**Kick-off: wire-free robotic lawn mower**

A garden-tool brand wants a robotic lawn mower that needs no boundary wire. We develop it and build it under contract, 50,000 a year. The brand's customers have sloping lawns with trees, and no patience for burying cable.

- **Size:** at most 700 mm long, 470 wide and 300 high. At most 15 kg, so that one person can carry it.
- **Cut:** a strip at least 180 mm wide. The height is set from the app, from 35 mm or lower to 60 mm or higher. The owner changes blades with one hand tool.
- **Driving:** 0.5 m/s, slopes up to 24 degrees (45 %), turning on the spot.
- **Energy:** 18 V like the brand's other tools; 4 hours on a charge at an average of 45 W.
- **Weather:** outdoors all season in sun and rain, and hosed down; electrics to IP56.
- **Knocks:** it will meet walls at full speed, and must notice and stop. The nose takes 300 N, the emergency stop a palm's 200 N.
- **Safety:** IEC 60335-2-107. Blades at rest within 2 s of a stop or a lift.
- **Position:** the brand's mast sends satellite corrections on 868 MHz. The mower must also keep its place where trees hide the sky.
- **Dock (exists):** entered nose first. Two sprung fingers, each 8 mm wide, stand 52 mm apart and 93 mm above the ground and give 28 V, 6 A. Expect errors of 10 mm sideways and 5 mm in height.
- **Cost:** 330 euros ex works with battery, without dock.

We have our own moulding, press, welding, machining and electronics halls, and a paint line. Regular suppliers cover castings of all kinds, forgings, extrusions, rubber, powder metal, tube work, thermoforming, blow moulding, springs, motors and battery packs.

## Design

**What the slope and the wall ask**

I start with the climb. At the limit of 15 kg, a 24 degree slope with a rolling drag of a tenth of the load asks 15 × 9.81 × (0.407 + 0.091) = 73 N. Two wheels of 235 mm share it, so each needs 4.3 Nm. A 25 W brushless motor gives 0.08 Nm, and through a 70:1 planetary gearbox at 72 % that is 4 Nm continuous and 7 Nm at peak. It would carry 13.9 kg up the slope all day. I keep this motor and set myself 13 kg, which asks 3.7 Nm. At 43 rpm the wheels run 0.53 m/s.

Turning on the spot rules out four driven wheels, which would scrub the grass. I drive the two rear wheels and let the nose roll on casters. One caster in the middle would narrow the support to a point just where a side slope needs width, and would crowd the charging contacts. So there are two, 200 mm apart, with the cutter between them and the axle.

Hub motors would each need a seal and a cable out in the wet grass. Mine lie inboard on the axle line: 132 − 50 − 54 leaves 28 mm from each motor to the middle, for its plug. The wheel's middle stands 25 mm outside the outer of two 6001 bearings, which are 19 mm apart. If a drop puts five times the whole weight, 640 N, on one wheel, the outer bearing sees 640 × 44/19 = 1,480 N against a static rating of about 2.4 kN. The 12 mm shaft sees 640 × 25/170 = 94 MPa.

**A dry box under a loose shell**

The mower must feel a wall. A separate bumper bar would leave the visor and the flanks rigid, so the whole outer shell moves. That decides the sealing too: a moving shell is a poor place for a seal. The power and vision boards go into an inner tub and lid, closed by a 3 mm cord in a 2.3 mm gap. The shell mostly sheds water; the cameras and the display, which must look out, get seals of their own.

The shell stands on four rubber posts, together about 17 N/mm. The chassis behind it, about 11 kg, brings ½ × 11 × 0.5² = 1.4 J. Over a stroke of 12 mm the posts take 1.2 J and reach 204 N; the braked wheels take the rest. A pin on each side runs in a slot of the lid. Only the left slot, 9.6 mm for a 9 mm pin, locates the shell. The right one is 12 mm wide, for scatter and the sun's heat. A magnet over a Hall sensor reports the shift through the closed lid.

The stop key works the same way. A switch would need a hole in the lid; instead two legs carry magnets over two sensors inside. Two springs of 0.31 N/mm, pressed in by 7 mm at rest, make it 4.3 N to start and 7.4 N at the end of 5 mm. A palm's 200 N on one leg is 3.8 MPa. A caster's stem drops up to 12 mm when the nose is lifted, and a second pair of sensors sees that.

The cost aim settles the chassis. A die-cast front frame would hold casters and lift more stiffly, but it adds a casting, its machining and its screws. I mould those seats into the tub and stiffen each caster socket with a star of eight ribs.

**Cutting on four hours of battery**

4 h at 45 W is 180 Wh. Twenty 18650 cells of 2.5 Ah would give just that, only when new and with no reserve. So I pay more for cells of 3 Ah: 20 × 3 × 3.6 = 216 Wh in the same space, standing low between axle and cutter. A single heavy bar blade would use that up too soon. Five thin blades swing on a disc instead, pivoted at 76 mm with their tips at 100, so they fold back from a stone. At 3,000 rpm a 0.25 Nm motor gives 79 W when the grass is thick. It drives the disc directly. An aluminium plate under it carries its heat into the disc's draught.

For the height I could tilt the disc or raise the whole chassis on its wheels. A tilted disc leaves the strip uneven, and the chassis is heavy, so I move only the cutter: its carriage weighs an estimated 1.2 kg. It slides on two 8 mm rods and rests on the nut of an M8 screw, which locks itself. The gearmotor turns 200 rpm, so 200 × 24/36 × 1.25 mm gives 2.8 mm/s and 40 mm of travel in 14 s. As the carriage only rests on the nut, it can ride up 15 mm over a root. A shield hangs 4 mm below the blades, and rubber bellows close the opening in the floor.

**Seeing and docking**

Satellite position alone fails under trees, so two cameras look ahead and one looks out of each flank. The antenna lies on a 100 mm steel plate under the rear of the plastic shell, where no metal covers it. The charging contacts sit behind windows of about 40 × 21 mm. An 8 mm finger that is off by 10 and 5 mm needs 28 × 18.

**Making 50,000 a year**

At this volume nearly every plastic piece earns its own mould, with about 1 degree of draft and walls near 3 mm. Shell, skirt and fascia are ASA, because they live in the sun. Tub and lid are PP with 30 % glass. The motor cup and disc are glass-filled nylon, for the motor's heat and the blades' pull. Bent sheet parts come off progressive dies. The disc hub, the wheel's drive piece and the lift nut are sintered, so that little is left to cut. Camera pods and both halves of a caster wheel come from one tool each, whichever side they go to.

I buy the motors with their gearboxes, the bearings, seals, pack, cameras, antenna and connectors.

**Leads, assembly and service**

The shell's four leads end in M12 plugs, which a hand reaches from below. The charging leads double back in a loop that rolls with the bumper, and the blade motor's lead hangs in a loop that follows the lift.

The tub takes sockets, drive units and casters first, then the vision board, cutter, lift, driver board and battery. The lid comes with console, antenna and sensors already on it and closes with 14 screws. The finished shell brings its four posts with it, is screwed to the lid from below and plugged in, and the wheels go on last. The pack comes out through a cover in the floor with six screws.

**Check against the brief**

- Size: met, 419 × 633 × 269 mm of 470 × 700 × 300. Mass: met, 13 of 15 kg.
- Cut: met in size, 200 mm wide (180 asked) and 30 to 70 mm high (35 to 60 asked). In the top 15 mm of the lift the bridge above shortens the ride over roots, to nothing at 70. The app can't set the height yet: the only radio aerial is for 868 MHz, and a link to the phone must be added.
- Blade change: met, with a 3 mm hexagon key. Thread locker would have to be renewed each time, and an owner who forgets it could lose a blade at full speed. So the screws carry a nylon locking patch instead and come new with every set of blades.
- Speed: met at 18 V, 0.53 of 0.5 m/s; at the pack's lowest 15 V it has to be worked out. Turning on the spot: met, about the middle of the axle.
- Slope: the peak of 7 Nm covers the 3.7 Nm asked, but the continuous 4 Nm leaves little over a guessed drag, so drag and the motor's heat are to be measured; grip on wet grass is to be tested.
- 18 V: met. Four hours at 45 W: met, 216/45 = 4.8 h with a new pack, and still 4 h when it has lost a sixth of its charge. The average draw is to be tested.
- IP56: to be tested.
- Walls: the nose at 300 N and the stopping are to be tested. In reverse, at 0.3 m/s, the posts take only 0.2 of 0.5 J over their 5 mm, and the braked wheels would have to hold back with nearly 60 N from the first touch. So it must reverse at 0.19 m/s, where the posts take it all, or the slots' ends must be shown to bear the blow. A square knock on the flank hardly moves the shell, so there only the side cameras can notice. Whether they do so in time is open; if not, the guides need sideways play and a sensor for it.
- Stop key at 200 N: the legs hold, at 3.8 of about 40 MPa; the lid's roof is to be tested.
- IEC 60335-2-107 and the 2 s blade stop: missed when the tail is lifted, otherwise to be tested. The casters' sensors allow a hollow of 8 mm; a lift by the tail is left to the tilt sensor. That one must allow a 24 degree slope and trips too late, so each drive wheel needs a sensor that stops the blades when the wheel loses its load; how it fits the rigid axle mount, and its cost, have to be worked out.
- Position under trees, and corrections on 868 MHz: to be tested.
- Dock: met for place and errors; charging is to be tested.
- Cost: not costed; the sum against 330 euros is due before release. The moulded-in seats and shared tools serve it.

One more tight spot: with the bumper pushed in, a caster swings past the skirt with about 2 mm to spare, so packed mud will rub, and the skirt must give more room there. And a kerb taken at full speed strains the caster forks close to their limit, which is to be tested; if they bend, their 3 mm sheet must grow.

**Not yet in the model that follows**

- Noticing a raised tail: holds up the release.
- A link to the owner's phone: holds it up too.
- Reversing at 0.19 m/s, or slots' ends shown to bear 0.3 m/s: due before release.
- More room for the casters in the skirt: due before its mould is cut.

design.py (build123d, millimetres) builds the pieces and their assembly, and ends with product, the parts list, where each made piece names the folder of its shop programs. Its other words: bodies: what moves as one, the first standing still; joins: how the copies of a body hold; joints: a tree, each at 0 in the pose drawn; lifted: off the floor for this move; stops: copies that meet at the end of a range; couples: gears, screws, belts and cables; rolls: how it runs on the floor; springs: their two ends; cables: drawn only; order: each copy with the way it comes from, and how far; show: about six seconds of the product at work; along: threaded on before the wire is fixed; yearly: how many are made in a year; spec: the ratings, loads, sizes and flows of such a product; drives: what moves each axis; tools: tool points with their payload; unit: two parts of one bought reducer or screw. Part 1 of 4:

FILE: design.py
"""Wire-free robotic lawn mower. The nose points to -y; the origin is on the ground under the middle of the rear axle."""
import math
from bisect import bisect
from functools import cache

from build123d import *


SIDES = (1, -1)
FAR = 600  # beyond every piece
DRAFT = 1.0
WALL = 3.0
# thread-forming screws: diameter, pilot hole, clearance hole, boss
BIG, BIG_PILOT, BIG_CLEAR, BIG_BOSS = 4.2, 3.3, 4.6, 8.4
STOUT, STOUT_PILOT, STOUT_CLEAR, STOUT_BOSS = 4.8, 4.0, 5.3, 9.6
SMALL, SMALL_PILOT, SMALL_CLEAR, SMALL_BOSS = 2.9, 2.3, 3.3, 6.0
INSERT_D, TAB = 5, 2.6  # the seat of a threaded insert M4, and the thickness of a screw tab
MAGNET, MAGNET_SEAT, MAGNET_BOSS = (10, 5), 10.2, 13
FOAM_T, FOAM_GAP = 2, 1.4  # foam seals, free and squeezed

# ---- Drive wheels, about their axle with z pointing out from the wheel's middle
WHEEL_R, WHEEL_HALF, WHEEL_X = 117.5, 22, 182
AXLE_Z = WHEEL_R
TREAD_R, RIM_R, LUGS = 108, 102, 20
WEB, SHOULDER_Z, FACE_Z, WHEEL_RIBS = (8, 11), 17, 22.5, 10
RING_R, CAP_R, CAP_BOSS_R, CAP_ARM_R, CAP_ARM_W = 94, 67, 26, 39, 42
RING_SCREWS = [(80.5, 18 + 72 * k) for k in range(5)]  # radius and angle
CAP_TURN = {1: 0, -1: 30}  # where each cap's cross stands
DOG_AF, DOG_L = 24, 18  # the hexagon that drives the wheel

# ---- Drive units, z pointing out from the tub's pad
PAD_FACE_X, AXLE_FLANGE, AXLE_FLANGE_T, AXLE_L = 132, (84, 62), 4.5, 38
AXLE_SCREWS = [(sx * 34, sy * 22) for sx in SIDES for sy in SIDES]
GEARBOX_D, GEARBOX_L, GEARBOX_FLANGE, GEARBOX_PCD, MOTOR_L, GEAR_RATIO = 42, 50, 53.6, 45, 54, 70
BEARING_6001, BEARING_625, SEAL_OD = (12, 28, 8, 17.1), (5, 16, 5, 8.5), 22  # bore, outside, width, inner ring
BEARINGS_Z, SHAFT_D, SHAFT_AF, SHAFT_IN, SHAFT_COLLAR, SHAFT_TAP = (2, 21), 12.01, 9, -8, 16, 14
DOG_Z = WHEEL_X + WEB[0] - DOG_L - PAD_FACE_X
SHAFT_OUT = DOG_Z + DOG_L - 0.5

# ---- Casters
CASTER_X, CASTER_Y, CASTER_R, CASTER_HALF, TRAIL = 100, -380, 45, 22, 22
FORK_T, FORK_INSIDE, FORK_Z, FORK_BEND = 3, 48, 98, 3
# A caster follows a hollow 8 deep (12 mT at its sensor, from 62); only at the end of its drop (7 mT) does it count as lifted
STEM_D, STEM_TOP, SOCKET_Z, CASTER_DROP, AXLE_D = 9.95, 146.5, (107, 128), 12, 8
CASTER_END_PLAY, CASTER_BORE = 1, AXLE_D + 0.3  # at each end of the hub: soaked, the nylon grows by 1.2 in all
STEM_CLIP_Z, CASTER_PIN_R, SOCKET_D, SOCKET_GRIP = SOCKET_Z[1] + 3 + CASTER_DROP, 24, 22.5, 4.5
SOCKET_RIBS, SOCKET_RIB_T, SOCKET_CAP_L = 8, 2.2, 30

# ---- Sealed chassis
TUB_X, TUB_Y, TUB_R, TUB_WALL, TUB_DRAFT, RIM_Z = 122, (-414, 84), 25, 3, 1.5, 158
FLOOR_Z, SUMP_Z, SUMP_Y = 110, 72, -90
FLOOR_TOP, FLANGE, FLANGE_R, GROOVE, CORD = FLOOR_Z + TUB_WALL, 14, 36, 2.3, 3
GUSSETS_Y = (-349, -313, -287, -240, -211, -186, -135, -110)
LID_SCREWS = [(TUB_X + 9.5, y) for y in (-372, -262, -160, -62, 48)] + [(52, TUB_Y[0] - 9.5), (52, TUB_Y[1] + 9.5)]
DECK_Z, HUMP_Z, HUMP_Y, TOWER_Z, TOWER = 168, 202, -272, 230, (164, 184, 0, -172)
BATTERY, BATTERY_Y, BAY_Z = (188, 40, 70), -49, 147
BATTERY_NOSE, BATTERY_NOSE_AT, BATTERY_SOCKET, BATTERY_SOCKET_PITCH, BATTERY_SOCKET_Z = (13, 5, 10), (-76, -63), (17, 8), 28, 157  # the pack plugs in as it is pushed home
COVER, COVER_SCREWS = (224, 80), [(x, BATTERY_Y + s * 32) for x in (-88, 0, 88) for s in SIDES]
# At 0.5 m/s the chassis brings 1.4 J. Over the stroke of 12 the four posts (17 N/mm) take 1.2 J and the braked wheels the rest, at 205 N; it reverses at 0.3 m/s
POSTS, POST_D, POST_H, POST_Z, BUMP = [(148, -298), (147, 66)], 15, 30, RIM_Z + 3, (-5, 12)
# A pin of the shell runs in a slot on each side of the lid. Only the left slot locates it; the right one leaves room for scatter and the sun's heat
GUIDE, GUIDE_Z, GUIDE_PIN, GUIDE_SLOTS, GUIDE_LIFT, GUIDE_WASHER, HOOD = (147, -212), 200, 9, (9.6, 12), 1, 16, (21, 36)
DRIVER_BOARD, DRIVER_HOLES, DRIVER_Z = (190, 116, 0, 3), [(85, -49), (85, 54)], 159
VISION_BOARD, VISION_HOLES, VISION_Z = (130, 90, 0, -336), [(59, -375), (59, -297)], FLOOR_TOP + 9
SINK, SINK_SCREW_X, CHIP = (60, 50, 36), 26, (23, 2.2)
HALL_BOARD, HALL_PITCH, HALL_Z, HOME_HALL_Z, STOP_HALL_Z, BOARD_T = (30, 20), 21, 156.5, 205.5, 222, 1.6
BUMP_AT, HOME_AT, SPEAKER_AT, SPEAKER_PITCH = (0, -398), (-31, -164), (-48, -119), 48
BUMP_MAGNET_AT = (0, BUMP_AT[1] - BUMP[0])  # off the sensor, so that the field falls all along the stroke
SPEAKER_RING, MOTOR_RING = 35, 45  # bores of their O-rings
ANTENNA_Y, ANTENNA_PLATE, ANTENNA_PITCH, ANTENNA_Z = 8, 100, 86, 183
VISOR_LEAD, PANEL_LEAD, PANEL_OPENING = (136, -386), (0, -218), (24, 14)
# Every lead of the shell ends in an angled M12 plug (IEC 61076-2), which a hand reaches from below; the sockets sit in the tub's flanks (side, y) and floor
BULKHEADS, BULKHEAD_Z, CHARGE_AT, BULKHEAD_HOLE = {"visor": (1, -331), "left": (1, -264), "right": (-1, -264)}, 128, (0, -397), 16.2
BULKHEAD_TAIL, BULKHEAD_FACE, PLUG_BEND, PLUG_ARM = 9, 10, 27.5, 29  # from the wall's inner face
PLUG_H, PLUG_ROW = 8, -48.5
DRIVER_PLUGS = {"battery": (-84, -28), "left motor": (66, 35), "right motor": (-66, 35), "left stop": (74, -37), "right stop": (60, -37),
                **{name: (x, PLUG_ROW) for name, x in (("charge", -72), ("right caster", -58), ("home", -45), ("blade", -24), ("panel", -4), ("lift", 16), ("vision", 36), ("bump", 53), ("left caster", 68))}}
VISION_PLUGS = {"visor": (44, -342), "left": (54, -318), "right": (-54, -318), "driver": (36, -298), "antenna": (58, -356), "aerial": (-28, -377), "rain": (0, -298), "speaker": (-32, -298)}
RAIN_PINS, VENT_AT, AERIAL_AT, AERIAL_PITCH = (8, -244), (90, -40), (-42, -399), 40

# ---- Cutter and lift; drawn at a cutting height of 50
CUT_Y, CUT_R, CUT_Z, LIFT = -212, 100, 50, 20
BLADES, PIVOT_R, BLADE, BLADE_T, BLADE_HOLE, BLADE_BEVEL = 5, 76, (35, 18), 0.6, 6.3, 20
DISC_R, DISC_Z, HUB_PCD, HUB_TOP = 88, 56, 30, 65
PLATE_R, PLATE_T, PLATE_Z, CLINCH_D = 75, 2.5, 68.5, 5.4  # the plate sheds the motor's heat into the disc's draught: 1.8 K/W, or 36 K at its rating
SHIELD_R, SHIELD_WALL, SHIELD_RIM_Z, SHIELD_BORE_R, SHIELD_SCREW_R = 110, 2.5, CUT_Z - 4, 60, 67
RUNNERS_X, RUNNER_REACH, RUNNER_RISE = (12, 36), 32, 28  # at the lowest cut their tips are level with the skirt's foot
CUP_R, CUP_Z, CUP_TOP, CUP_FLOOR, OPENING_R = 32, 72, 147, 3.5, 37
BLADE_MOTOR, BLADE_MOTOR_PCD, BLADE_SHAFT, BLADE_FLAT = (52, 58), 32, 8, 7
SPIGOT_D, SPIGOT_FLAT, MOTOR_PILOT = 42, 19.5, 16  # the motor's nose passes the cup's floor, and a flat clocks it
BELLOWS_R, BELLOWS_WALL, BELLOWS_BORE, BELLOWS_FLANGE, BELLOWS_BEAD, CLAMP_GAP, CLAMP_R = (36, 48), 1, 26, 52.5, 2, 1, 62
ROD_X, ROD_D, ROD_SHIFT, SLEEVE_Z, BRIDGE_Z, BRIDGE_T = 56, 7.96, 0.8, (140, 180), 200, 2  # the right rod may shift so far each way
ROD_PIN, ROD_HOLE, ROD_END_PLAY = (4.3, 4), 4.5, 0.4  # the pin on each rod's top, and its hole or slot in the bridge
BRIDGE_X, BRIDGE_Y, BRIDGE_FOOT, BRIDGE_BEND = 76, (-226, -130), 20, 2
BRIDGE_SCREWS, FOOT_BOSS_Z = [(88, -212), (88, -146)], FLOOR_TOP + 12
SCREW_Y, SCREW_D, SCREW_PITCH, NUT_AF, NUT_Z = -155, 8, 1.25, 15, (162, 174)
FLOAT, KEEPER, KEEPER_PITCH, NUT_BORE, CARRIAGE_BUSH = NUT_Z[0] - CUP_TOP, (14, 33, 1), 25, 9.5, (8, 12, 8)
SCREW_SEAT_Z, THREAD_Z, GEAR_Z, SCREW_TOP = FLOOR_TOP + 8, (126, 197.8), (209, 217), 220
MODULE, PINION_TEETH, GEAR_TEETH, BACKLASH = 1, 24, 36, 0.15
LIFT_MOTOR_X = MODULE * (PINION_TEETH + GEAR_TEETH) / 2
# the gear motor, as sold: gearbox, can, shaft's offset, shaft and its flat, boss, ring of M3 threads, encoder
LIFT_D, LIFT_GEARS, LIFT_CAN, LIFT_CAN_L, LIFT_OFF = 37, 22, 34.5, 30.8, 7
LIFT_SHAFT, LIFT_FLAT, LIFT_SHAFT_L, LIFT_FLAT_L, LIFT_BOSS, LIFT_BOSS_H, LIFT_RING, LIFT_ENCODER = 6, 5.5, 21, 12, 12, 6, 31, 13

# ---- Top shell
SHELL_WALL, FOOT_Z = 3.0, 54
# Round the left half from nose to tail: the wall's foot (x, y), the crease (x, y), the brow (x, y), and the depth of the bevel between crease and brow
STATIONS = [
    (0, -466, 0, -462, 0, -449, 12), (60, -464, 58, -460, 56, -447, 12), (110, -457, 106, -454, 102, -441, 11),
    (149, -444, 143, -440, 135, -429, 10), (175, -423, 167, -420, 156, -412, 7), (188, -393, 179, -391, 167, -387, 3),
    (192, -355, 183, -354, 171, -352, 0), (194, -305, 185, -305, 173, -304, 0), (197, -245, 187, -245, 175, -244, 0),
    (201, -185, 191, -185, 179, -184, 0), (206, -135, 196, -135, 184, -135, 0), (210, -95, 202, -95, 190, -95, 0),
    (212, -50, 205, -50, 193, -50, 0), (213, 0, 206, 0, 194, 0, 0), (212, 45, 205, 45, 194, 40, 0),
    (207, 80, 201, 80, 189, 62, 2), (198, 107, 193, 105, 175, 77, 12), (167, 130, 163, 127, 147, 97, 16),
    (117, 151, 114, 148, 104, 118, 18), (61, 159, 60, 156, 56, 129, 19), (0, 162, 0, 159, 0, 132, 19)]
# Along y: height of the middle line, fall of the crown 190 to each side, and rise of the wheel arch 205 to each side
SPINE = [(-490, 177), (-450, 182.5), (-425, 188), (-395, 202), (-360, 221), (-315, 238), (-256, 252), (-200, 261), (-150, 266), (-90, 269), (-40, 268.5), (20, 264), (70, 253), (120, 238), (170, 218)]
FALL = [(-490, 0), (-450, 2), (-420, 13), (-390, 32), (-355, 50), (-305, 61), (-245, 63), (-185, 58.5), (-135, 51), (-98, 43), (-50, 36), (0, 30), (50, 26), (100, 24), (170, 22)]
FENDER = [(-490, 0), (-240, 0), (-180, 0), (-140, 0), (-115, 1), (-90, 8), (-60, 20), (-30, 25.5), (0, 27), (50, 20), (85, 7), (120, 0), (170, 0)]
ARCH_R, ARCH_BAND, TAIL_Z = 131, (8, 1.2), 198  # the band round the arch: how wide, and how proud at its edge
SEAM_Z, SEAM_LOW_Z, STEP_Y = 141, 122, (-261, -236)  # the seam steps down on each flank
NOTCH_Z, NOTCH_X = 128, (68, 87)  # and dips in the nose
TAIL_NOTCH_Z, TAIL_NOTCH_X = 223, (112, 88)
RECESS = [(49, -251), (57, -108), (43, -83)]  # the control recess at its floor, left half
RECESS_Z, RECESS_Y = 240, -170
TRAY = [(87, -433), (155, -405), (158, -360), (90, -312)]  # the well in which the visor stands
TRAY_Z, SPRUE_AT, SPRUE_HOLE = 177, (0, -334), 8  # under the visor, where the sprue is drilled away

# ---- Skirt and rear fascia
SKIRT_FLANGE, BEAD_Z, BEAD_OUT, BEAD_END_Y = 28, 61, (6, 3.5), (-374, -365)
PAD_OUT, PAD_FOOT_X = (3.5, 3.5), 116  # the raised trapezoid of the nose: how proud at its foot and top, and half its width at the foot
PORT_W, PORT_H, PORT_Z, PORT_Y, CONTACT_X = 96, 25, 93, -471, 26
HOLDER_SCREW, HOLDER_TOP, CONTACT_Y, CONTACT, CONTACT_T, CONTACT_PITCH = (10, -447), 117, -459, (46, 42), 0.8, 33
CONTACT_TAB = (6.3, 3, 12, 1)  # width, how far out and how high it stands, and its bend
SKIRT_SCREWS = [(45, -448, 163), (148, -419, 163), (173, -272, 179), (183, -155, 192)]  # x, y and the height of each well
FASCIA = [(104, 84), (132, 112), (134, TAIL_Z - 1), (TAIL_NOTCH_X[0] - 0.5, TAIL_Z - 1), (TAIL_NOTCH_X[1] - 0.5, TAIL_NOTCH_Z - 1)]
FASCIA_Y, FASCIA_R, FASCIA_BACK = 112, 550, [(136, 70), (149, 115), (158, TAIL_Z + 3), (131, 233)]
FASCIA_SCREWS = [(66, 102, TAIL_NOTCH_Z - 1), (125, 102, TAIL_Z - 1), (125, 72, TAIL_Z - 1)]
CHEEK_Y, CHEEK_Z, LEDGE_X, TAB_DRAFT = 64, (140, 188), 118, 0.55  # each side wall runs on under the shell to the foremost screw

# ---- Visor and side cameras
ROOF = [(90, -448), (154, -418), (155, -362), (89, -315)]
ROOF_X, ROOF_Y, ROOF_Z, ROOF_PITCH, ROOF_SLOPE, ROOF_SKIRT, ROOF_SKIRT_Y = 89, -326, 240, 2, 22, 25, -388
HOUSING = [(84, -427), (147, -400), (148, -369), (86, -325)]
HOUSING_LEAN = 17
ROOF_SCREWS, ROOF_SEAT_Z = [(66, -416), (108, -398), (70, -345)], 208
ROOF_RIBS, ROOF_RIB_T = [(-429, 228.5), (-413.5, 225)], 1.8  # y and lower edge: one over the lenses, one over the cameras' leads
VISOR_FOAM_T, VISOR_FOAM_GAP = 3, 1.8  # the strip under the roof, free and squeezed
HOUSING_SCREWS = [(78, -408), (112, -366)]
WINDOW_W, WINDOW_Z, LENS_X, LENS_Z, LAMP_Z = 110, (205, 228), 39, 218, 220
DOCK_EYE, DOCK_Z, DOCK_PITCH = (18, 208), 204, 18  # the infrared eyes that find the dock
BAR_Y, BAR_Z, BAR_T, BAR_HALF, BAR_SCREW, CAMERA_PITCH = -421, (190, 231.5), 3, 58, (46, -405), 23
POD_X, POD_Y, POD_Z, POD_H, POD_TOP, POD_BOTTOM = 185, -333, 155, 52, 54, 76
POD_LENS, POD_PANE, POD_RIM, POD_SCREW = 5, 3, -8, (16, -19)  # lens above the pod's middle; pane, rim and screws out from the flank

# ---- Console
PANEL_Z, KEY_Y, KEY_W, KEY_L, KEY_TOP = 250, -125, 82, 38, 261
CONSOLE = [(39, -231), (47, -112), (35, -95)]
DISPLAY_Y, BUTTON_Y, BUTTON_X, BUTTON = -196, -160, (-27, -9, 9, 27), (11, 8)
DISPLAY_VIEW, DISPLAY_PANE = (41, 13), (47.5, 19.5)
CONSOLE_WALL, PANEL_BOARD_Z, CONSOLE_SCREWS = 2.2, 237, [(31, -220), (36, -174)]
KEYPAD, KEYPAD_T = (76, 18), 0.6
PARTITION_Y, BUTTON_PLAY, BUTTON_WEB = -149.4, 0.3, 2.5  # the partition parts the sealed room of the panel board from the drained one of the stop key
# Each leg of the stop key carries a magnet over a sensor inside the sealed chassis: 29 mT with the key up, 90 with it down, 78 if it is hit at that end alone.
# Anything outside 12 to 50 mT, at either sensor, is a stop
KEY_LEG_X, KEY_SPRING_X, KEY_TRAVEL, KEY_CATCH, LEG_GUIDE = 26, 10, 5, 56, 9


def tan(degrees):
    return math.tan(math.radians(degrees))


def polar(r, degrees):
    return r * math.cos(math.radians(degrees)), r * math.sin(math.radians(degrees))


def both(half):
    """The corners of a symmetric outline, from those of its +x half."""
    return [*half, *((-x, *rest) for x, *rest in reversed(half))]


def paired(*points):
    return [(s * x, *rest) for x, *rest in points for s in SIDES]


def hexagon(across_flats):
    return [polar(across_flats / math.sqrt(3), 60 * k) for k in range(6)]


def rect(w, l, x=0, y=0):
    return [(x + w / 2, y - l / 2), (x + w / 2, y + l / 2), (x - w / 2, y + l / 2), (x - w / 2, y - l / 2)]


def outline(corners, r, z=0, grow=0):
    """A polygon (counter-clockwise) at height z with corners of radius r, or of their own third number; grow moves its sides out, all alike or each by its own amount."""
    n, points = len(corners), [Vector(*p[:2], z) for p in corners]
    ways = [(points[(k + 1) % n] - points[k]).normalized() for k in range(n)]
    grows = grow if isinstance(grow, list) else [grow] * n
    arcs = []
    for k, p in enumerate(points):
        a, b, radius = ways[k - 1], ways[k], corners[k][2] if len(corners[k]) > 2 else r
        turn = a.cross(b).Z
        p += (a * grows[k] - b * grows[k - 1]) / turn
        half = math.acos(a.dot(b)) / 2
        if radius:
            radius = max(radius + math.copysign(1, turn) * min(grows[k], grows[k - 1]), 0.3)
        arcs.append([p - a * radius * math.tan(half), p + (b - a).normalized() * radius * (1 / math.cos(half) - 1), p + b * radius * math.tan(half)] if radius else [p])
    edges = []
    for k, arc in enumerate(arcs):
        if len(arc) > 1:
            edges.append(Edge.make_three_point_arc(*arc))
        edges.append(Edge.make_line(arc[-1], arcs[(k + 1) % n][0]))
    return Wire(edges)


def stack(corners, r, *levels):
    """A solid through one outline at several levels (z, grow)."""
    return Solid.make_loft([outline(corners, r, z, grow) for z, grow in levels], ruled=True)


def prism(corners, r, z0, z1, draft=DRAFT, grow=0):
    """An outline raised from z0 to z1, narrowing by the draft."""
    return stack(corners, r, (z0, grow), (z1, grow - abs(z1 - z0) * tan(draft)))


def turned(*profile):
    """A half section (r, z, and a corner radius if any) revolved about z."""
    return Solid.revolve(Plane.XZ * Face(outline(profile, 0)), 360, Axis.Z)


def peg(d, z0, z1, draft=0.5, at=(0, 0)):
    """A round boss or core pin, d across at z0, narrowing toward z1."""
    return Pos(*at) * turned((0, z0), (d / 2, z0), (d / 2 - abs(z1 - z0) * tan(draft), z1), (0, z1))


def rod(d, z0, z1, at=(0, 0)):
    return peg(d, z0, z1, 0, at)


def block(x0, x1, y0, y1, z0, z1):
    return Solid.make_box(abs(x1 - x0), abs(y1 - y0), abs(z1 - z0), Plane((min(x0, x1), min(y0, y1), min(z0, z1))))


def rib(a, b, z0, z1, t=1.6):
    """A rib from a to b, t thick at z0, with half a degree of draft toward z1."""
    (ax, ay), (bx, by) = a, b
    return Pos((ax + bx) / 2, (ay + by) / 2) * Rot(0, 0, math.degrees(math.atan2(by - ay, bx - ax))) * prism(rect(math.dist(a, b), t), 0, z0, z1, 0.5)


def tube(bore, d, z0, z1):
    return turned((bore / 2, z0), (d / 2, z0), (d / 2, z1), (bore / 2, z1))


def boss(at, d, top, root, draft=0.5):
    """A boss, d across at its top, that widens toward its root."""
    return peg(d, top, root, -draft, at)


def ring_groove(bore, z):
    """For an O-ring with a 2 mm cord, in a face that looks up at z."""
    return tube(bore - 0.3, bore + 5.1, z - 1.5, z + 0.5)


def pilot(at, d, mouth, floor, seat=0.7):
    """A cored hole for a thread-forming screw or an insert: a lead-in, a straight seat, then draft."""
    way, r = math.copysign(1, floor - mouth), d / 2
    return Pos(*at) * turned((0, mouth - way), (r + 0.4, mouth - way), (r + 0.4, mouth), (r, mouth + way * 0.6), *[(r, mouth + way * seat)] * (seat > 1), (r - (abs(floor - mouth) - seat) * tan(0.55), floor), (0, floor))


def swept(corners, plane, start, end):
    """A polygon in a plane, drawn out along the plane's normal."""
    return plane * Solid.extrude(Face(Wire.make_polygon([(u, v, start) for u, v in corners])), (0, 0, end - start))


def fair(xs, ys):
    """The natural cubic spline through a table, as a function."""
    n, h = len(xs), [b - a for a, b in zip(xs, xs[1:])]
    ratio, bend = [0] * n, [0] * n
    for k in range(1, n - 1):
        pivot = 2 * (h[k - 1] + h[k]) - h[k - 1] * ratio[k - 1]
        ratio[k] = h[k] / pivot
        bend[k] = (6 * ((ys[k + 1] - ys[k]) / h[k] - (ys[k] - ys[k - 1]) / h[k - 1]) - h[k - 1] * bend[k - 1]) / pivot
    for k in range(n - 2, 0, -1):
        bend[k] -= ratio[k] * bend[k + 1]

    def value(x):
        k = min(max(bisect(xs, x) - 1, 0), n - 2)
        t = (x - xs[k]) / h[k]
        return (1 - t) * ys[k] + t * ys[k + 1] - h[k] ** 2 * t * (1 - t) * ((2 - t) * bend[k] + (1 + t) * bend[k + 1]) / 6
    return value


# ================================================================ The skin
LAST = len(STATIONS) - 1
spine, fall, fender = (fair(*zip(*table)) for table in (SPINE, FALL, FENDER))
columns = [fair(range(-LAST, 2 * LAST + 1), [*(s * v for v in col[:0:-1]), *col, *(s * v for v in col[-2::-1])]) for col, s in zip(zip(*STATIONS), (-1, 1, -1, 1, -1, 1, 1))]


def crown(x, y):
    """Height of the shell's top."""
    u = abs(x) / 190
    return spine(y) - fall(y) * (0.3 * u ** 2 + 0.7 * u ** 3.6) + fender(y) * (abs(x) / 205) ** 5


def crease(t):
    x, y, drop = columns[2](t), columns[3](t), columns[6](t)
    return Vector(x, y, crown(x, y) - drop)


def roof_point(t, share):
    """The shell's top on the way from the control recess (0) to the brow (1) at station t."""
    x, y = share * columns[4](t), RECESS_Y + share * (columns[5](t) - RECESS_Y)
    return Vector(x, y, crown(x, y))


@cache
def wall_line(t):
    """Foot and lean of the side wall at station t, in x and in y."""
    top = crease(t)
    return [(columns[k](t), (v - columns[k](t)) / (top.Z - FOOT_Z)) for k, v in enumerate((top.X, top.Y))]


def wall_point(t, z, out=0):
    """The side wall at station t and height z, moved out level by out."""
    (x, y), (ax, ay), (bx, by) = ([foot + lean * (z - FOOT_Z) for foot, lean in wall_line(u)] for u in (t, t - 0.01, t + 0.01))
    k = out / math.hypot(bx - ax, by - ay)
    return Vector(x + k * (by - ay), y - k * (bx - ax), z)


def station(test, low=0, high=12):
    """The station from which test holds."""
    for _ in range(34):
        middle = (low + high) / 2
        low, high = (low, middle) if test(middle) else (middle, high)
    return low


def ring(points):
    """A closed curve from the points of its left half, nose to tail."""
    halves = []
    for s in SIDES:
        side = [Vector(s * p.X, p.Y, p.Z) for p in points]
        ways = [Vector(s * abs(8 * a.X - b.X) / 6 * way, 0, 0) for a, b, way in ((side[1], side[2], 1), (side[-2], side[-3], -1))]
        halves.append(Edge.make_spline(side, ways, parameters=list(range(len(side))), scale=False))
    return Wire(halves)


@cache
def shell_body(inset=0):
    """The shell as one solid: side wall, bevel and crowned top, lofted through rings. With an inset, the room inside it."""
    shares = [1 - 0.08 * k for k in range(11)]
    rings = []
    for t in (k / 3 for k in range(3 * LAST + 1)):
        def normal(curve, way):
            return (curve(t + 0.01) - curve(t - 0.01)).cross(way).normalized()
        foot, edge, brow = wall_point(t, FOOT_Z), crease(t), roof_point(t, 1)
        tops = [normal(lambda u: roof_point(u, s), roof_point(t, s - 0.01) - roof_point(t, s + 0.01)) for s in shares]
        corners = [(normal(crease, edge - foot), normal(crease, brow - edge)), (normal(lambda u: roof_point(u, 1), brow - edge), tops[0])]
        mitres = [(a + b) / (1 + a.dot(b)) for a, b in corners]
        rings.append([wall_point(t, FOOT_Z - inset, -inset), edge - mitres[0] * inset, brow - mitres[1] * inset,
                      *(roof_point(t, s) - n * inset for s, n in zip(shares[1:], tops[1:])),
                      Vector(*tuple(roof_point(t, 0.1))[:2], spine(RECESS_Y) - inset)])
    wires = [ring(points) for points in zip(*rings)]
    lofts = [Shell.make_loft(wires[:3], True), Shell.make_loft(wires[2:-1]), Shell.make_loft(wires[-2:], True)]
    return Solid(Shell([Face(wires[0]), *(f for part in lofts for f in part.faces()), Face(wires[-1])]))


@cache
def under_shell():
    """All that lies below the shell's rim: seam, wheel arches, tail and the notches for the camera pods."""
    arch_y = math.sqrt(ARCH_R ** 2 - (TAIL_Z - AXLE_Z) ** 2)
    with BuildPart() as under:
        with BuildSketch(Plane.YZ):
            with BuildLine():
                Polyline((arch_y, TAIL_Z), (FAR, TAIL_Z), (FAR, 0), (-FAR, 0), (-FAR, SEAM_Z), (STEP_Y[0], SEAM_Z), (STEP_Y[1], SEAM_LOW_Z), (-ARCH_R - 1, SEAM_LOW_Z), (-ARCH_R + 1, AXLE_Z + 30))
                ThreePointArc((-ARCH_R + 1, AXLE_Z + 30), (0, AXLE_Z + ARCH_R), (arch_y, TAIL_Z))
            make_face()
        extrude(amount=FAR, both=True)
        dip = both([(NOTCH_X[0], NOTCH_Z), (NOTCH_X[1], SEAM_Z), (NOTCH_X[1], SEAM_Z + 1)])
        add(swept(dip, Plane.XZ, 425, FAR), mode=Mode.SUBTRACT)
        add(swept(both([(TAIL_NOTCH_X[0], TAIL_Z), (TAIL_NOTCH_X[1], TAIL_NOTCH_Z)]), Plane.XZ, -FAR, -118))
        add([pod_place(s) * pod_gap(0.4, -9, FAR) for s in SIDES])
    return under.part


def pod_place(side):
    """The pod's z points out of the flank, its y up."""
    return Pos(side * POD_X, POD_Y, POD_Z) * Rot(0, 0, side * 87) * Rot(90, 0, 0)


POD = both([(POD_BOTTOM / 2 - 0.5, -POD_H / 2), (POD_BOTTOM / 2, SEAM_Z - POD_Z + 1), (POD_TOP / 2, POD_H / 2)])


def pod_gap(play, z0, z1):
    return stack(POD, 5, (z0, play), (z1, play))


def recess(grow=0):
    """The control recess: steep at first, then opening to a wide lip, most of all toward the tail."""
    spread = lambda k: [grow + k * g for g in (1, 1.3, 1.4, 1.3, 1, 0.7)]
    return stack(both(RECESS), 9, *([(RECESS_Z, spread(0))] if grow else [(RECESS_Z - 8, spread(-0.5)), (RECESS_Z + 2, spread(0))]), (RECESS_Z + 18, spread(9)), (RECESS_Z + 34, spread(24)))


def tray(grow=0):
    return stack(both(TRAY), 12, (TRAY_Z - grow, grow - 0.6), (260, grow + 1.2))


def arch_band():
    """The flank flares into a narrow band ahead of the wheel, which fades where the crease meets the arch."""
    def point(r, angle, out):
        y, z = polar(r, 180 - angle)
        return Vector(wall_point(station(lambda t: wall_point(t, AXLE_Z + z).Y > y, 8, 14), AXLE_Z + z).X + out, y, AXLE_Z + z)

    def section(angle):
        (wide, proud), sunk = ARCH_BAND, 2.4 * between(angle, 36, 60)
        return Wire.make_polygon([point(ARCH_R - wide / 2, angle, 1.5 * proud - sunk), point(ARCH_R + 1.25 * wide - sunk * 2, angle, -proud / 4 - sunk / 2), point(ARCH_R, angle, -2.5)])
    return Solid.make_loft([section(angle) for angle in range(0, 61, 6)])


@cache
def shell_outside():
    band = arch_band()
    return shell_body() + [band, band.mirror(Plane.YZ)] - [recess(), tray()]


@cache
def shell_room():
    return shell_body(SHELL_WALL) - [recess(SHELL_WALL + 0.4), tray(SHELL_WALL)]


GUIDE_FOOT = GUIDE_Z - TUB_WALL - GUIDE_LIFT


def fascia_taper(y):
    """What the draft takes off each face of the fascia's tabs at y."""
    return (FASCIA_Y - y) * tan(TAB_DRAFT)


def bevel_plane(x, depth):
    """A plane so deep under the nose's bevel at x."""
    t = station(lambda t: roof_point(t, 1).X > abs(x), 0, 6)
    normal = (crease(t + 0.01) - crease(t - 0.01)).cross(roof_point(t, 1) - crease(t)).normalized()
    p, n = (Vector(math.copysign(v.X, x), v.Y, v.Z) for v in (crease(t) - normal * depth, normal))
    return Plane(p, z_dir=n)


def shell_bosses():
    """Bosses that hang from the shell, as (place, diameter, lower end, hole)"""
    pods = [(pod_place(s) * Pos(x, POD_H / 2 - 1, z)).position for s in SIDES for x, z in paired(POD_SCREW)]
    return [*(((x, y), BIG_BOSS, z, BIG_PILOT) for x, y, z in paired(*SKIRT_SCREWS)),
            *(((x, y), STOUT_BOSS, z - fascia_taper(y), STOUT_PILOT) for x, y, z in paired(*FASCIA_SCREWS)),
            *(((p.X, p.Y), SMALL_BOSS, p.Z, SMALL_PILOT) for p in pods),
            *((at, 10, POST_Z + POST_H, INSERT_D) for at in paired(*POSTS)),
            *((at, GUIDE_PIN, GUIDE_FOOT, BIG_PILOT) for at in paired(GUIDE))]


@cache
def shell_fittings():
    """The bosses, reaching into the middle of the wall, and the holes cored in them."""
    solids, holes = [], []
    for (x, y), d, low, hole in shell_bosses():
        slope = Vector(crown(x - 0.5, y) - crown(x + 0.5, y), crown(x, y - 0.5) - crown(x, y + 0.5), 1).normalized()
        middle, inner = (Plane(Vector(x, y, crown(x, y)) - slope * depth, z_dir=slope) for depth in (SHELL_WALL - 0.9, SHELL_WALL + 0.9))
        post = boss((x, y), d, low, 280).split(middle, Keep.BOTTOM)
        solids.append(post.split(bevel_plane(x, SHELL_WALL - 1.2), Keep.BOTTOM) if y < TRAY[1][1] else post)
        holes.append(pilot((x, y), hole, low, inner.origin.Z - hole * (1 - slope.Z) * 2, 8 if hole == INSERT_D else 0.7))
        if d == GUIDE_PIN:  # gussets carry a knock into the wall
            solids += [Solid.make_loft([outline(rect(*tip, x, y), 0, GUIDE_Z + 2.5), outline(rect(*root, x, y), 0, GUIDE_Z + 42)], True).split(middle, Keep.BOTTOM)
                       for tip, root in (((1.3, 16), (2.1, 44)), ((14, 1.3), (26, 2.1)))]
    solids.append(boss(BUMP_MAGNET_AT, MAGNET_BOSS, DECK_Z + 2, TRAY_Z - 1))
    holes.append(rod(MAGNET_SEAT, DECK_Z + 1, DECK_Z + 2 + MAGNET[1], BUMP_MAGNET_AT))
    return solids, holes


def tray_holes():
    """Screws, cable and drains in the floor of the visor's well"""
    return [rod(d, TRAY_Z - SHELL_WALL - 1, TRAY_Z + 1, at) for d, places in ((BIG_CLEAR, paired(*HOUSING_SCREWS)), (22, [VISOR_LEAD]), (6, paired((152, -375)))) for at in places]


def make_top_shell():
    solids, holes = shell_fittings()
    with BuildPart() as shell:
        add(shell_outside() - under_shell() - shell_room())
        add(solids)
        add([*holes, *tray_holes(), rod(SPRUE_HOLE, TRAY_Z - SHELL_WALL - 1, TRAY_Z + 1, SPRUE_AT)], mode=Mode.SUBTRACT)
    return shell.part


def between(v, a, b):
    """How far v has come from a to b, 0 to 1."""
    return min(max((v - a) / (b - a), 0), 1)


def seam(x, y):
    return SEAM_Z - (SEAM_Z - NOTCH_Z) * between(abs(x), NOTCH_X[1], NOTCH_X[0]) - (SEAM_Z - SEAM_LOW_Z) * between(y, *STEP_Y)


def skirt_corner(out, height, level=1, pad=0, bead=0):
    """One corner of the skirt's section: out from the shell's wall, at height(seam), level of the way up the trapezoid; pad and bead say whether it follows these.
    Gives its place as a function of the station, and where its runs end in x."""
    edges = [PAD_FOOT_X + (NOTCH_X[0] - PAD_FOOT_X) * level + k for k in (0, NOTCH_X[1] - NOTCH_X[0])]

    def point(t):
        p = wall_point(t, SEAM_Z, out)
        for _ in range(4):
            raised = (PAD_OUT[0] + (PAD_OUT[1] - PAD_OUT[0]) * level) * between(abs(p.X), *edges[::-1]) ** 2
            lip = (BEAD_OUT[0] + (BEAD_OUT[1] - BEAD_OUT[0]) * between(abs(p.X), edges[1], 155)) * between(p.Y, *BEAD_END_Y[::-1])
            p = wall_point(t, height(seam(p.X, p.Y)), out + pad * raised + bead * lip)
        return p
    return point, *edges, 155 + 0.7 * min(out, 0)


def skirt_band(strips):
    """A solid lofted round the nose from arch to arch. Each strip lists the corners that one side of its section passes through."""
    counts, points = (6, 4, 6, 8, 2, 5, 2, 6), {}
    for corner in {c for strip in strips for c in strip}:
        place, *edges = corner
        ends = [station(lambda t: place(t).X > x) for x in edges] + [station(lambda t: place(t).Y > y) for y in (*BEAD_END_Y, *STEP_Y, -ARCH_R - 1)]
        runs = [[place(a + (b - a) * i / n) for i in range(n + 1)] for a, b, n in zip([-ends[0], *ends], ends, counts)]
        points[corner] = runs + [[Vector(-p.X, p.Y, p.Z) for p in run] for run in runs[1:]]

    def section(k, i):
        sides = [[points[c][k][i] for c in strip] for strip in strips]
        return Wire([Edge.make_spline(p, parameters=list(range(len(p)))) if len(p) > 2 else Edge.make_line(*p) for p in sides])
    runs = [[section(k, i) for i in range(n + 1)] for k, n in enumerate(counts + counts[1:])]
    return Solid(Shell([*(f for run in runs for f in Shell.make_loft(run).faces()), Face(runs[len(counts) - 1][-1]), Face(runs[-1][-1])]))


def skirt_section():
    """The corners of the skirt's section: its outer face from the foot up, its inner face from the foot up, and the flange's edge."""
    def face(out, bead_top, low, gap):
        bead = [skirt_corner(out, lambda top, z=z: z, 0, bead=1) for z in (FOOT_Z, bead_top)]
        return bead + [skirt_corner(out, lambda top, k=k: low + (top - gap - low) * k / 4, k / 4, pad=1) for k in range(5)]
    outer = [*face(WALL, BEAD_Z, BEAD_Z + 1.5, 4.5), skirt_corner(0.3, lambda top: top)]
    inner = [*face(0, BEAD_Z - 1.8, BEAD_Z - 0.3, 6), skirt_corner(-1, lambda top: top - WALL)]
    return outer, inner, [skirt_corner(-SKIRT_FLANGE, lambda top: top), skirt_corner(-SKIRT_FLANGE, lambda top: top - WALL)]


def face_strips(face):
    return [face[:2], face[1:3], face[2:-1], face[-2:]]


def port(grow, y0, y1, draft=DRAFT):
    """The opening for the charging contacts, from y0 to y1."""
    return Plane.XZ * prism(rect(PORT_W, PORT_H, 0, PORT_Z), 7, -y0, -y1, draft, grow)


def skirt_wells():
    """The screw wells that rise from the flange to the shell's bosses, and their hollows"""
    wells = [((x, y), seam(x, y), top) for x, y, top in paired(*SKIRT_SCREWS)]
    return [boss(at, 13, top, low - 1) for at, low, top in wells], [boss(at, 9, top - WALL, low - 4) + rod(BIG_CLEAR, top - 3, top + 1, at) for at, low, top in wells]


def skirt_notches():
    return [pod_place(s) * swept(both([(POD_BOTTOM / 2 + 0.2, -POD_H / 2 - 0.4), (POD_BOTTOM / 2 + 0.5, 0)]), Plane.XY, -35, 20) for s in SIDES]


def make_skirt():
    outer, inner, edge = skirt_section()
    wells, hollows = skirt_wells()
    with BuildPart() as skirt:
        add(skirt_band([*face_strips(outer), [outer[-1], edge[0]], edge, [edge[1], inner[-1]], *(s[::-1] for s in face_strips(inner)[::-1]), [inner[0], outer[0]]]))
        add([*wells, *(boss(at, SMALL_BOSS, HOLDER_TOP, NOTCH_Z - 1) for at in paired(HOLDER_SCREW))])
        add([*hollows, *skirt_notches(), port(0.5, PORT_Y - 8, PORT_Y + 12), *(pilot(at, SMALL_PILOT, HOLDER_TOP, NOTCH_Z - 2) for at in paired(HOLDER_SCREW))], mode=Mode.SUBTRACT)
    return skirt.part


def slotted_tab(w, t, z0, z1, screw_z, slot):
    """A drafted tab that hangs under y = 0 and reaches from z0 to z1. It is t thick at its screw, whose slot opens at the tip."""
    way = math.copysign(1, z1 - z0)
    tab = stack(rect(w, t, 0, -t / 2), 0, *((z, way * (screw_z - z) * tan(TAB_DRAFT)) for z in (z0, z1)))
    with BuildPart() as cut:
        with BuildSketch(Plane.ZX):
            with Locations((screw_z, 0)):
                Circle(slot / 2)
            Polygon((screw_z, -slot / 2), (screw_z, slot / 2), (z1 + way, slot / 2 + 0.15), (z1 + way, -slot / 2 - 0.15), align=None)
        extrude(amount=2 * t, both=True)
    return tab - cut.part


def make_contact_holder():
    """Drawn with z pointing to the nose."""
    back, face = -CONTACT_Y, -PORT_Y - 3
    screws = [(x, PORT_Z + s * CONTACT_PITCH / 2) for x, in paired((CONTACT_X,)) for s in SIDES]
    with BuildPart() as holder:
        add(prism(rect(PORT_W + 14, 2 * (HOLDER_TOP - PORT_Z), 0, PORT_Z), 6, back, back + WALL))
        add(prism(rect(PORT_W, PORT_H, 0, PORT_Z), 7, back + 1, face))
        add([boss(at, SMALL_BOSS, back + 6, back + 1) for at in screws])
        add([Pos(x, HOLDER_TOP) * slotted_tab(12, TAB, back, -HOLDER_SCREW[1] - 5, -HOLDER_SCREW[1], SMALL_CLEAR) for x, _ in paired(HOLDER_SCREW)])
        add([prism(rect(41, 21.5, x, PORT_Z), 5.5, face + 1, back - 1, 2) for x, in paired((CONTACT_X - 0.5,))], mode=Mode.SUBTRACT)
        add([prism(rect(5.5, 18, 0, PORT_Z), 1, back - 1, face - 2), *(rod(SMALL_PILOT, back - 1, back + 7, at) for at in screws)], mode=Mode.SUBTRACT)
    return holder.part


def bent(path, t, r, y0, y1):
    """Sheet t thick, bent with inside radius r: path (x, z) is its left face as one goes along it; it reaches from y0 to y1."""
    points = [Vector(*p) for p in path]
    ways = [(b - a).normalized() for a, b in zip(points, points[1:])]
    left, right = [], []
    for k, p in enumerate(points):
        a, b = ways[max(k - 1, 0)], ways[min(k, len(ways) - 1)]
        turn, shift = a.cross(b).Z, (a + b).cross(Vector(0, 0, 1)) * (t / (1 + a.dot(b)))
        left.append((p.X, p.Y, (r if turn > 0 else r + t) * bool(turn)))
        right.append((p.X + shift.X, p.Y + shift.Y, (r + t if turn > 0 else r) * bool(turn)))
    return Plane.XZ * Solid.extrude(Face(outline([*right, *left[::-1]], 0, -y1)), (0, 0, y1 - y0))


def make_charging_contact():
    """A plate with a 6.3 x 0.8 flat tab to DIN 46244, bent back from its lower edge."""
    (w, h), (tab, out, high, r) = CONTACT, CONTACT_TAB
    with BuildPart() as contact:
        extrude(Face(outline(rect(h, w), 3)), CONTACT_T, dir=(0, 0, 1))
        add(bent([(h / 2 - 1, CONTACT_T), (h / 2 + out, CONTACT_T), (h / 2 + out, high)], CONTACT_T, r, -tab / 2, tab / 2))
        with GridLocations(CONTACT_PITCH, 0, 2, 1):
            Hole(SMALL_CLEAR / 2)
    return contact.part


def fascia_body(inset=0):
    """Drawn along y: a drafted outline closed by the tail's curve."""
    corners, r = both(FASCIA), FASCIA_R
    facet = [0.3, 1, 0, 0, 0, 0, 0, 1, 0.3, 0]
    levels = [(FASCIA_Y - inset, [-inset] * 10), (128, [-inset - 0.5] * 10), (162, [-inset - 1.2 - 20 * k for k in facet])]
    sides = Plane.XZ * stack(corners, 0, *((-y, g) for y, g in levels))
    back = [(y - FASCIA_BACK[2][0] + r - inset * k, z) for (y, z), k in zip(FASCIA_BACK, (1.05, 1, 1.1, 1.35))]
    return sides & Pos(0, FASCIA_BACK[2][0] - r) * turned((0, back[0][1]), *back, (0, back[-1][1]))


def fascia_arm(section, y):
    """A section of the fascia's rim, carried forward to y."""
    return Plane.XZ * prism(section, 0, -FASCIA_Y, -y, TAB_DRAFT)


def fascia_cheek():
    """An angle of side wall and top wall, whose lower edge climbs toward the nose."""
    (x0, z0), (x1, top), low = FASCIA[1], FASCIA[2], CHEEK_Z[0] - 1
    side = lambda z: x0 + (x1 - x0) * (z - z0) / (top - z0)
    angle = fascia_arm([(side(low), low), (x1, top), (LEDGE_X, top), (LEDGE_X, top - WALL), (side(top - WALL) - WALL, top - WALL), (side(low) - WALL, low)], CHEEK_Y)
    return angle.split(Plane((0, FASCIA_Y, CHEEK_Z[0]), z_dir=(0, CHEEK_Z[1] - CHEEK_Z[0], FASCIA_Y - CHEEK_Y)), Keep.TOP)


def fascia_holes(rise=1):
    return [rod(STOUT_CLEAR, z - WALL, z + rise, (x, y)) for x, y, z in paired(*FASCIA_SCREWS)]


def make_rear_fascia():
    """It hangs on six screws through closed holes; the cheeks take the moment of a knock on its lower edge."""
    cheek = fascia_cheek()
    with BuildPart() as fascia:
        add(fascia_body() - fascia_body(WALL))
        add([cheek, cheek.mirror(Plane.YZ), *(fascia_arm(rect(18, WALL, x, z - WALL / 2), y - 8) for x, y, z in paired(FASCIA_SCREWS[0]))])
        add([*fascia_holes(), Plane.XZ * prism(rect(66, 14, 0, 99), 6, -160, -130)], mode=Mode.SUBTRACT)  # and the slot by the handle
    return fascia.part


def roof_below(solid, drop):
    """What lies of a solid under the visor's three facets, lowered by drop."""
    run = 120
    section = both([(ROOF_X + run, -150), (ROOF_X + run, -run * tan(ROOF_SLOPE)), (ROOF_X, 0, 30)])
    facets = Plane.XZ * Solid.extrude(Face(outline(section, 0, -200)), (0, 0, 400))
    return solid & Pos(0, ROOF_Y, ROOF_Z - drop) * Rot(ROOF_PITCH, 0, 0) * facets


def roof_trim(solid, inset):
    """What lies of a solid under the roof's facets and bevels."""
    body = roof_below(solid, inset)
    for normal in [(0, 0.62, 0.78), *((s * 0.7, 0.6, 0.66) for s in SIDES)]:  # the bevel along the rear edges
        n = Vector(normal).normalized()
        body = body.split(Plane(Vector(math.copysign(ROOF_X, n.X), ROOF_Y, ROOF_Z - 0.7) - n * inset, z_dir=n), Keep.BOTTOM)
    return body


@cache
def roof_body(inset=0):
    return roof_trim(prism(both(ROOF), 10, 175, 245, grow=0.8 - inset), inset)


def under_roof():
    """Below the roof's rim: its apron runs round the rear only."""
    return roof_below(block(-200, 200, -500, -280, 150, 260), ROOF_SKIRT) + roof_below(block(-200, 200, -500, ROOF_SKIRT_Y, 150, 260), WALL)


def roof_ribs():
    """A frame between the front screws, round the top of the camera bar, holds the roof down on the foam over the window"""
    (x, screw_y), (front_y, front_z), top = ROOF_SCREWS[0], ROOF_RIBS[0], ROOF_Z - WALL
    return [*(rib(*paired((x, y)), top, z, ROOF_RIB_T) for y, z in ROOF_RIBS),
            *(rib((s * x, front_y - ROOF_RIB_T), (s * x, screw_y), top, front_z, ROOF_RIB_T) for s in SIDES)]


def make_visor_roof():
    with BuildPart() as roof:
        add(roof_body() - roof_body(WALL) - under_roof())
        add([roof_below(boss(at, BIG_BOSS, ROOF_SEAT_Z, 250), WALL - 1) for at in paired(*ROOF_SCREWS)])
        add([roof_below(web, WALL - 1) for web in roof_ribs()])
        add([roof_below(pilot(at, BIG_PILOT, ROOF_SEAT_Z, 250), WALL + 0.5) for at in paired(*ROOF_SCREWS)], mode=Mode.SUBTRACT)
    return roof.part


def housing_body(inset=0):
    lean = [tan(a) for a in (15, 2, 1, 1, 1, 2, 15, HOUSING_LEAN)]
    return stack(both(HOUSING), 12, *((z, [(z - TRAY_Z) * k - inset * math.hypot(1, k) for k in lean]) for z in (TRAY_Z + inset, 245)))


def housing_wells():
    return [boss(at, 9, ROOF_SEAT_Z - WALL, TRAY_Z - 1) for at in paired(*ROOF_SCREWS)]


def window_opening(front=460):
    return Plane.XZ * prism(rect(WINDOW_W, WINDOW_Z[1] - WINDOW_Z[0], 0, sum(WINDOW_Z) / 2), 5, 425, front, -DRAFT, -0.25)


def housing_wall(depth):
    """The housing up to a rim that lies so deep under the roof's outer face."""
    return roof_trim(housing_body(), depth) - housing_body(WALL)


def make_visor_gasket():
    """Foam strip, as laid on the housing's rim."""
    return housing_wall(WALL + VISOR_FOAM_GAP - VISOR_FOAM_T) - roof_trim(block(-200, 200, -500, -280, 120, 260), WALL + VISOR_FOAM_GAP)

def make_visor_housing():
    floor = TRAY_Z + WALL
    with BuildPart() as housing:
        add(housing_wall(WALL + VISOR_FOAM_GAP) - window_opening())
        add([*(boss(at, 13, ROOF_SEAT_Z, floor - 1) for at in paired(*ROOF_SCREWS)), *(boss(at, BIG_BOSS, floor + 11, floor - 1) for at in paired(*HOUSING_SCREWS)),
             *(boss(at, SMALL_BOSS, BAR_Z[0], floor - 1) for at in paired(BAR_SCREW))])
        add([*housing_wells(), *(pilot(at, BIG_PILOT, TRAY_Z, floor + 9) for at in paired(*HOUSING_SCREWS)), *(pilot(at, SMALL_PILOT, BAR_Z[0], floor) for at in paired(BAR_SCREW)),
             rod(12, TRAY_Z - 1, floor + 1, VISOR_LEAD)], mode=Mode.SUBTRACT)
        add([rod(BIG_CLEAR, ROOF_SEAT_Z - 4, ROOF_SEAT_Z + 1, at) for at in paired(*ROOF_SCREWS)], mode=Mode.SUBTRACT)
    return housing.part


PANE, PANE_Z = (WINDOW_W + 10, 31, 1), 216
PANE_PLACE = Pos(0, HOUSING[0][1] + WALL * math.hypot(1, tan(HOUSING_LEAN)) - (PANE_Z - TRAY_Z) * tan(HOUSING_LEAN), PANE_Z) * Rot(HOUSING_LEAN - 90, 0, 0)


def make_visor_window():
    with BuildPart() as pane:
        with BuildSketch():
            RectangleRounded(*PANE[:2], 3)
        extrude(amount=PANE[2])
    return pane.part


BAR_EYES = [(-LENS_X, LENS_Z), (0, LAMP_Z), (LENS_X, LENS_Z)]
BAR_THREADS = [*((x + s * CAMERA_PITCH / 2, z) for x, z in BAR_EYES for s in SIDES), *paired((DOCK_PITCH / 2, DOCK_Z))]  # M3
BAR_FOOT_Y = BAR_SCREW[1] + 8


def make_camera_bar():
    """An angle that holds both cameras and the lamp in one plane"""
    with BuildPart() as bar:
        add(Rot(0, 0, 90) * bent([(BAR_Y, BAR_Z[1]), (BAR_Y, BAR_Z[0] + BAR_T), (BAR_FOOT_Y, BAR_Z[0] + BAR_T)], BAR_T, BAR_T, -BAR_HALF, BAR_HALF))
        with Locations(*[(*at, BAR_Z[0] + BAR_T) for at in paired(BAR_SCREW)]):
            Hole(SMALL_CLEAR / 2, BAR_T)
        with BuildSketch(Plane.XZ.offset(-BAR_Y)):
            with Locations(*BAR_EYES):
                Circle(6.6)
            with Locations(*paired(DOCK_EYE)):
                Circle(2.2)
            with Locations(*BAR_THREADS):
                Circle(1.5)
        extrude(amount=BAR_T, mode=Mode.SUBTRACT)
    return bar.part


MASK_WALL, MASK_GRIP = 1.2, 12.6
# Each tunnel's place, bore, how far before the bar it begins and starts to flare, and its flare
MASK_TUNNELS = [*((at, MASK_GRIP, 5.5, 10, flare) for at, flare in zip(BAR_EYES, (30, 12, 30))), *((at, 4.4, 4, 7, 18) for at in paired(DOCK_EYE))]


def behind_pane(depth):
    return PANE_PLACE * block(-99, 99, -99, 99, PANE[2] + depth, 99)


def mask_tunnels(grow):
    """Drawn out from the camera bar; grow gives their outsides."""
    return [Pos(x, BAR_Y, z) * Rot(90, 0, 0) * turned((0, start - 1 + grow / MASK_WALL), (d / 2 + grow, start - 1 + grow / MASK_WALL), (d / 2 + grow, knee), (d / 2 + grow + (20 - knee) * tan(flare), 20), (0, 20))
            for (x, z), d, start, knee, flare in MASK_TUNNELS]


def make_optics_mask():
    """It grips lenses and lamp and lies against the pane, so that each has a tunnel of its own and no stray light gets across."""
    with BuildPart() as mask:
        add(Plane.XZ * prism(rect(WINDOW_W + 2, PANE[1] - 4, 0, sum(WINDOW_Z) / 2), 5, 425, 445, 0) - behind_pane(MASK_WALL))
        add(mask_tunnels(MASK_WALL))
        add(behind_pane(0), mode=Mode.INTERSECT)
        add(mask_tunnels(0), mode=Mode.SUBTRACT)
    return mask.part


POD_FACE = Plane((0, 0, 10.5), z_dir=(0, -0.16, 1))
POD_WINDOW = both([(30, -15), (20.5, 17.5)])
POD_PANE_OUTLINE, POD_EYE = both([(29.6, -14.7), (20.3, 17.2)]), 10


def pod_body(inset=0):
    taper = (0.6, 2, 5, 2, 0.6, 0.6)
    body = stack(POD, 5, (POD_RIM - inset, -inset), (POD_PANE - inset / 3, -0.25 - inset), (15, [-0.25 - k - inset * 1.1 for k in taper]))
    return body.split(POD_FACE.offset(-inset), Keep.BOTTOM)


def pod_funnel():
    return stack(POD_WINDOW, 4, (POD_PANE, 0), (15, [1, 1, 1, 20]))


def pod_room():
    return (pod_body(2) & block(-50, 50, -50, 50, POD_RIM - 4, POD_PANE + 4.5)) - stack(POD_WINDOW, 4, (POD_PANE - 2, 1.9), (15, [3, 3, 3, 25]))


def make_camera_pod():
    """Drawn with z pointing out of the flank."""
    seats = [(s * CAMERA_PITCH / 2, POD_LENS) for s in SIDES]
    roots = pod_body(0.5) + block(-50, 50, -50, 50, -50, POD_RIM + 1)
    with BuildPart() as pod:
        add(pod_body() - pod_funnel() - pod_room())
        add([*(boss(at, SMALL_BOSS, POD_RIM, POD_PANE - 1) for at in seats),
             *((Pos(x, POD_H / 2 - 1) * slotted_tab(10, 2, POD_PANE + 4, z - 4, z, SMALL_CLEAR)) & roots for x, z in paired(POD_SCREW))])
        add([rod(14, POD_PANE - 3, POD_PANE + 1, (0, POD_LENS)), *(pilot(at, SMALL_PILOT, POD_RIM, POD_PANE - 2) for at in seats)], mode=Mode.SUBTRACT)
    return pod.part


def make_pod_window():
    with BuildPart() as pane:
        extrude(Face(outline(POD_PANE_OUTLINE, 3.7)), 1, dir=(0, 0, 1))
        with Locations((0, POD_LENS)):
            Hole(POD_EYE / 2)
    return pane.part


# ================================================================ Console
CONSOLE_Z, CEILING_Z, PANEL_BOARD_TOP = TOWER_Z + FOAM_GAP, PANEL_Z - CONSOLE_WALL, PANEL_BOARD_Z + BOARD_T
KEY = both([(KEY_W / 2 - 7, KEY_Y - KEY_L / 2), (KEY_W / 2, KEY_Y - KEY_L / 2 + 6), (KEY_W / 2, KEY_Y + KEY_L / 2 - 12), (KEY_W / 2 - 11, KEY_Y + KEY_L / 2)])
PANEL_BOARD = both([(38, -228), (44, PARTITION_Y - 2.6)])
CONSOLE_GASKET = [both([(45.5, -238, 14), (51.6, PARTITION_Y + 2.5, 3)]), both([(40.8, -233, 9), (46.2, PARTITION_Y - 2.5, 1)])]  # outside and inside
KEY_LEGS, KEY_SPRINGS, BUTTON_POSTS = paired((KEY_LEG_X, KEY_Y)), paired((KEY_SPRING_X, KEY_Y)), paired((18, BUTTON_Y))
OVERLAY = both([(37.5, -229), (42.5, KEY_Y - KEY_L / 2 - 1.5)])


def console_body(inset=0):
    return stack(both(CONSOLE), 7, (CONSOLE_Z - inset, 5.5 - inset), (PANEL_Z - 9, 5 - inset), (PANEL_Z - inset, -inset * 0.6))


def button_holes(z0, z1, grow=0):
    return [prism(rect(*BUTTON, x, BUTTON_Y), 2, z0, z1, 0, grow) for x in BUTTON_X]


def console_drains():
    """Notches in the rear rim let out the rain and clippings that pass the key"""
    return [prism(rect(14, 12, x, y), 0, CONSOLE_Z - 1, CONSOLE_Z + 3, 5) for x, y in paired((18, CONSOLE[-1][1] + 4))]


def make_console():
    with BuildPart() as console:
        add(console_body() - console_body(CONSOLE_WALL))
        add([rib(*paired((60, PARTITION_Y)), PANEL_Z - 1, CONSOLE_Z, 2.1) & console_body(1), *(boss(at, SMALL_BOSS, PANEL_BOARD_TOP, PANEL_Z - 1) for at in paired(*CONSOLE_SCREWS))])
        add([prism(KEY, 4, CEILING_Z - 1, PANEL_Z + 1, 0, 0.3), prism(rect(*DISPLAY_PANE, 0, DISPLAY_Y), 2, CEILING_Z - 1, PANEL_Z + 1, 0, 0.25), *button_holes(CEILING_Z - 1, PANEL_Z + 1, BUTTON_WEB),
             *(pilot(at, SMALL_PILOT, PANEL_BOARD_TOP, CEILING_Z + 0.5) for at in paired(*CONSOLE_SCREWS))], mode=Mode.SUBTRACT)
        add(console_drains(), mode=Mode.SUBTRACT)
    return console.part


def make_console_gasket():
    with BuildPart() as gasket:
        extrude(Face(outline(CONSOLE_GASKET[0], 0), [outline(CONSOLE_GASKET[1], 0)]), FOAM_T, dir=(0, 0, 1))
    return gasket.part


def make_panel_overlay():
    with BuildPart() as overlay:
        extrude(Face(outline(OVERLAY, 5)), 1, dir=(0, 0, 1))
        add([*button_holes(-1, 2, BUTTON_PLAY), prism(rect(*DISPLAY_VIEW, 0, DISPLAY_Y), 1, -1, 2, 0)], mode=Mode.SUBTRACT)
    return overlay.part


def make_display_window():
    with BuildPart() as pane:
        with BuildSketch():
            RectangleRounded(*DISPLAY_PANE, 2)
        extrude(amount=1)
    return pane.part


def make_keypad():
    """A soft mat, bonded under the console: four keys, each on a free web and with a nub over its switch, and two feet that stand on the board."""
    with BuildPart() as pad:
        add(prism(rect(*KEYPAD, 0, BUTTON_Y), 2, CEILING_Z, CEILING_Z - KEYPAD_T))
        add([*button_holes(CEILING_Z - 0.5, PANEL_Z + 1.4), *(peg(3.5, CEILING_Z - 0.5, PANEL_BOARD_TOP + 5.2, 3, (x, BUTTON_Y)) for x in BUTTON_X),
             *(peg(3.5, CEILING_Z - 0.5, PANEL_BOARD_TOP, 2, at) for at in BUTTON_POSTS)])
    return pad.part


def key_body(inset=0):
    return stack(KEY, 4, (CEILING_Z - 2 - inset, -inset), (KEY_TOP - 1.5 - inset / 2, -0.25 - inset), (KEY_TOP - inset, -1.7 - inset * 0.6))


def make_stop_key():
    """Two legs end its stroke on the lid, and two ribs take a blow to them. Each leg carries a magnet, south pole down."""
    foot = TOWER_Z + KEY_TRAVEL
    with BuildPart() as key:
        add(key_body() - key_body(2))
        add([prism(rect(KEY_CATCH, 3, 0, KEY_Y + s * (KEY_L / 2 + 0.5)), 0, CEILING_Z - 2, CEILING_Z) for s in SIDES])
        add([*(boss(at, MAGNET_BOSS, foot, KEY_TOP - 1, 1) for at in KEY_LEGS), *(peg(SPRING_PEG, KEY_TOP - 1, KEY_TOP - 10, 1, at) for at in KEY_SPRINGS)])
        add([rib(*paired((KEY_W / 2 - 1.6, KEY_Y + s * 5.6)), KEY_TOP - 1.2, KEY_TOP - 10, 1.2) for s in SIDES])
        add([*(boss(at, MAGNET_SEAT - 0.1, foot + MAGNET[1], foot - 1, 1) for at in KEY_LEGS), *(peg(MAGNET[0] - 0.8, foot + 4, KEY_TOP - 2, 1, at) for at in KEY_LEGS),
             *(peg(SPRING_PEG - 2.6, KEY_TOP - 11, KEY_TOP - 2, 0.6, at) for at in KEY_SPRINGS)], mode=Mode.SUBTRACT)
    return key.part


KEY_SPRING, SPRING_PEG = dict(wire=0.6, outer=8, active_coils=9, free_length=36, fitted_length=KEY_TOP - 2 - TOWER_Z), 6.2
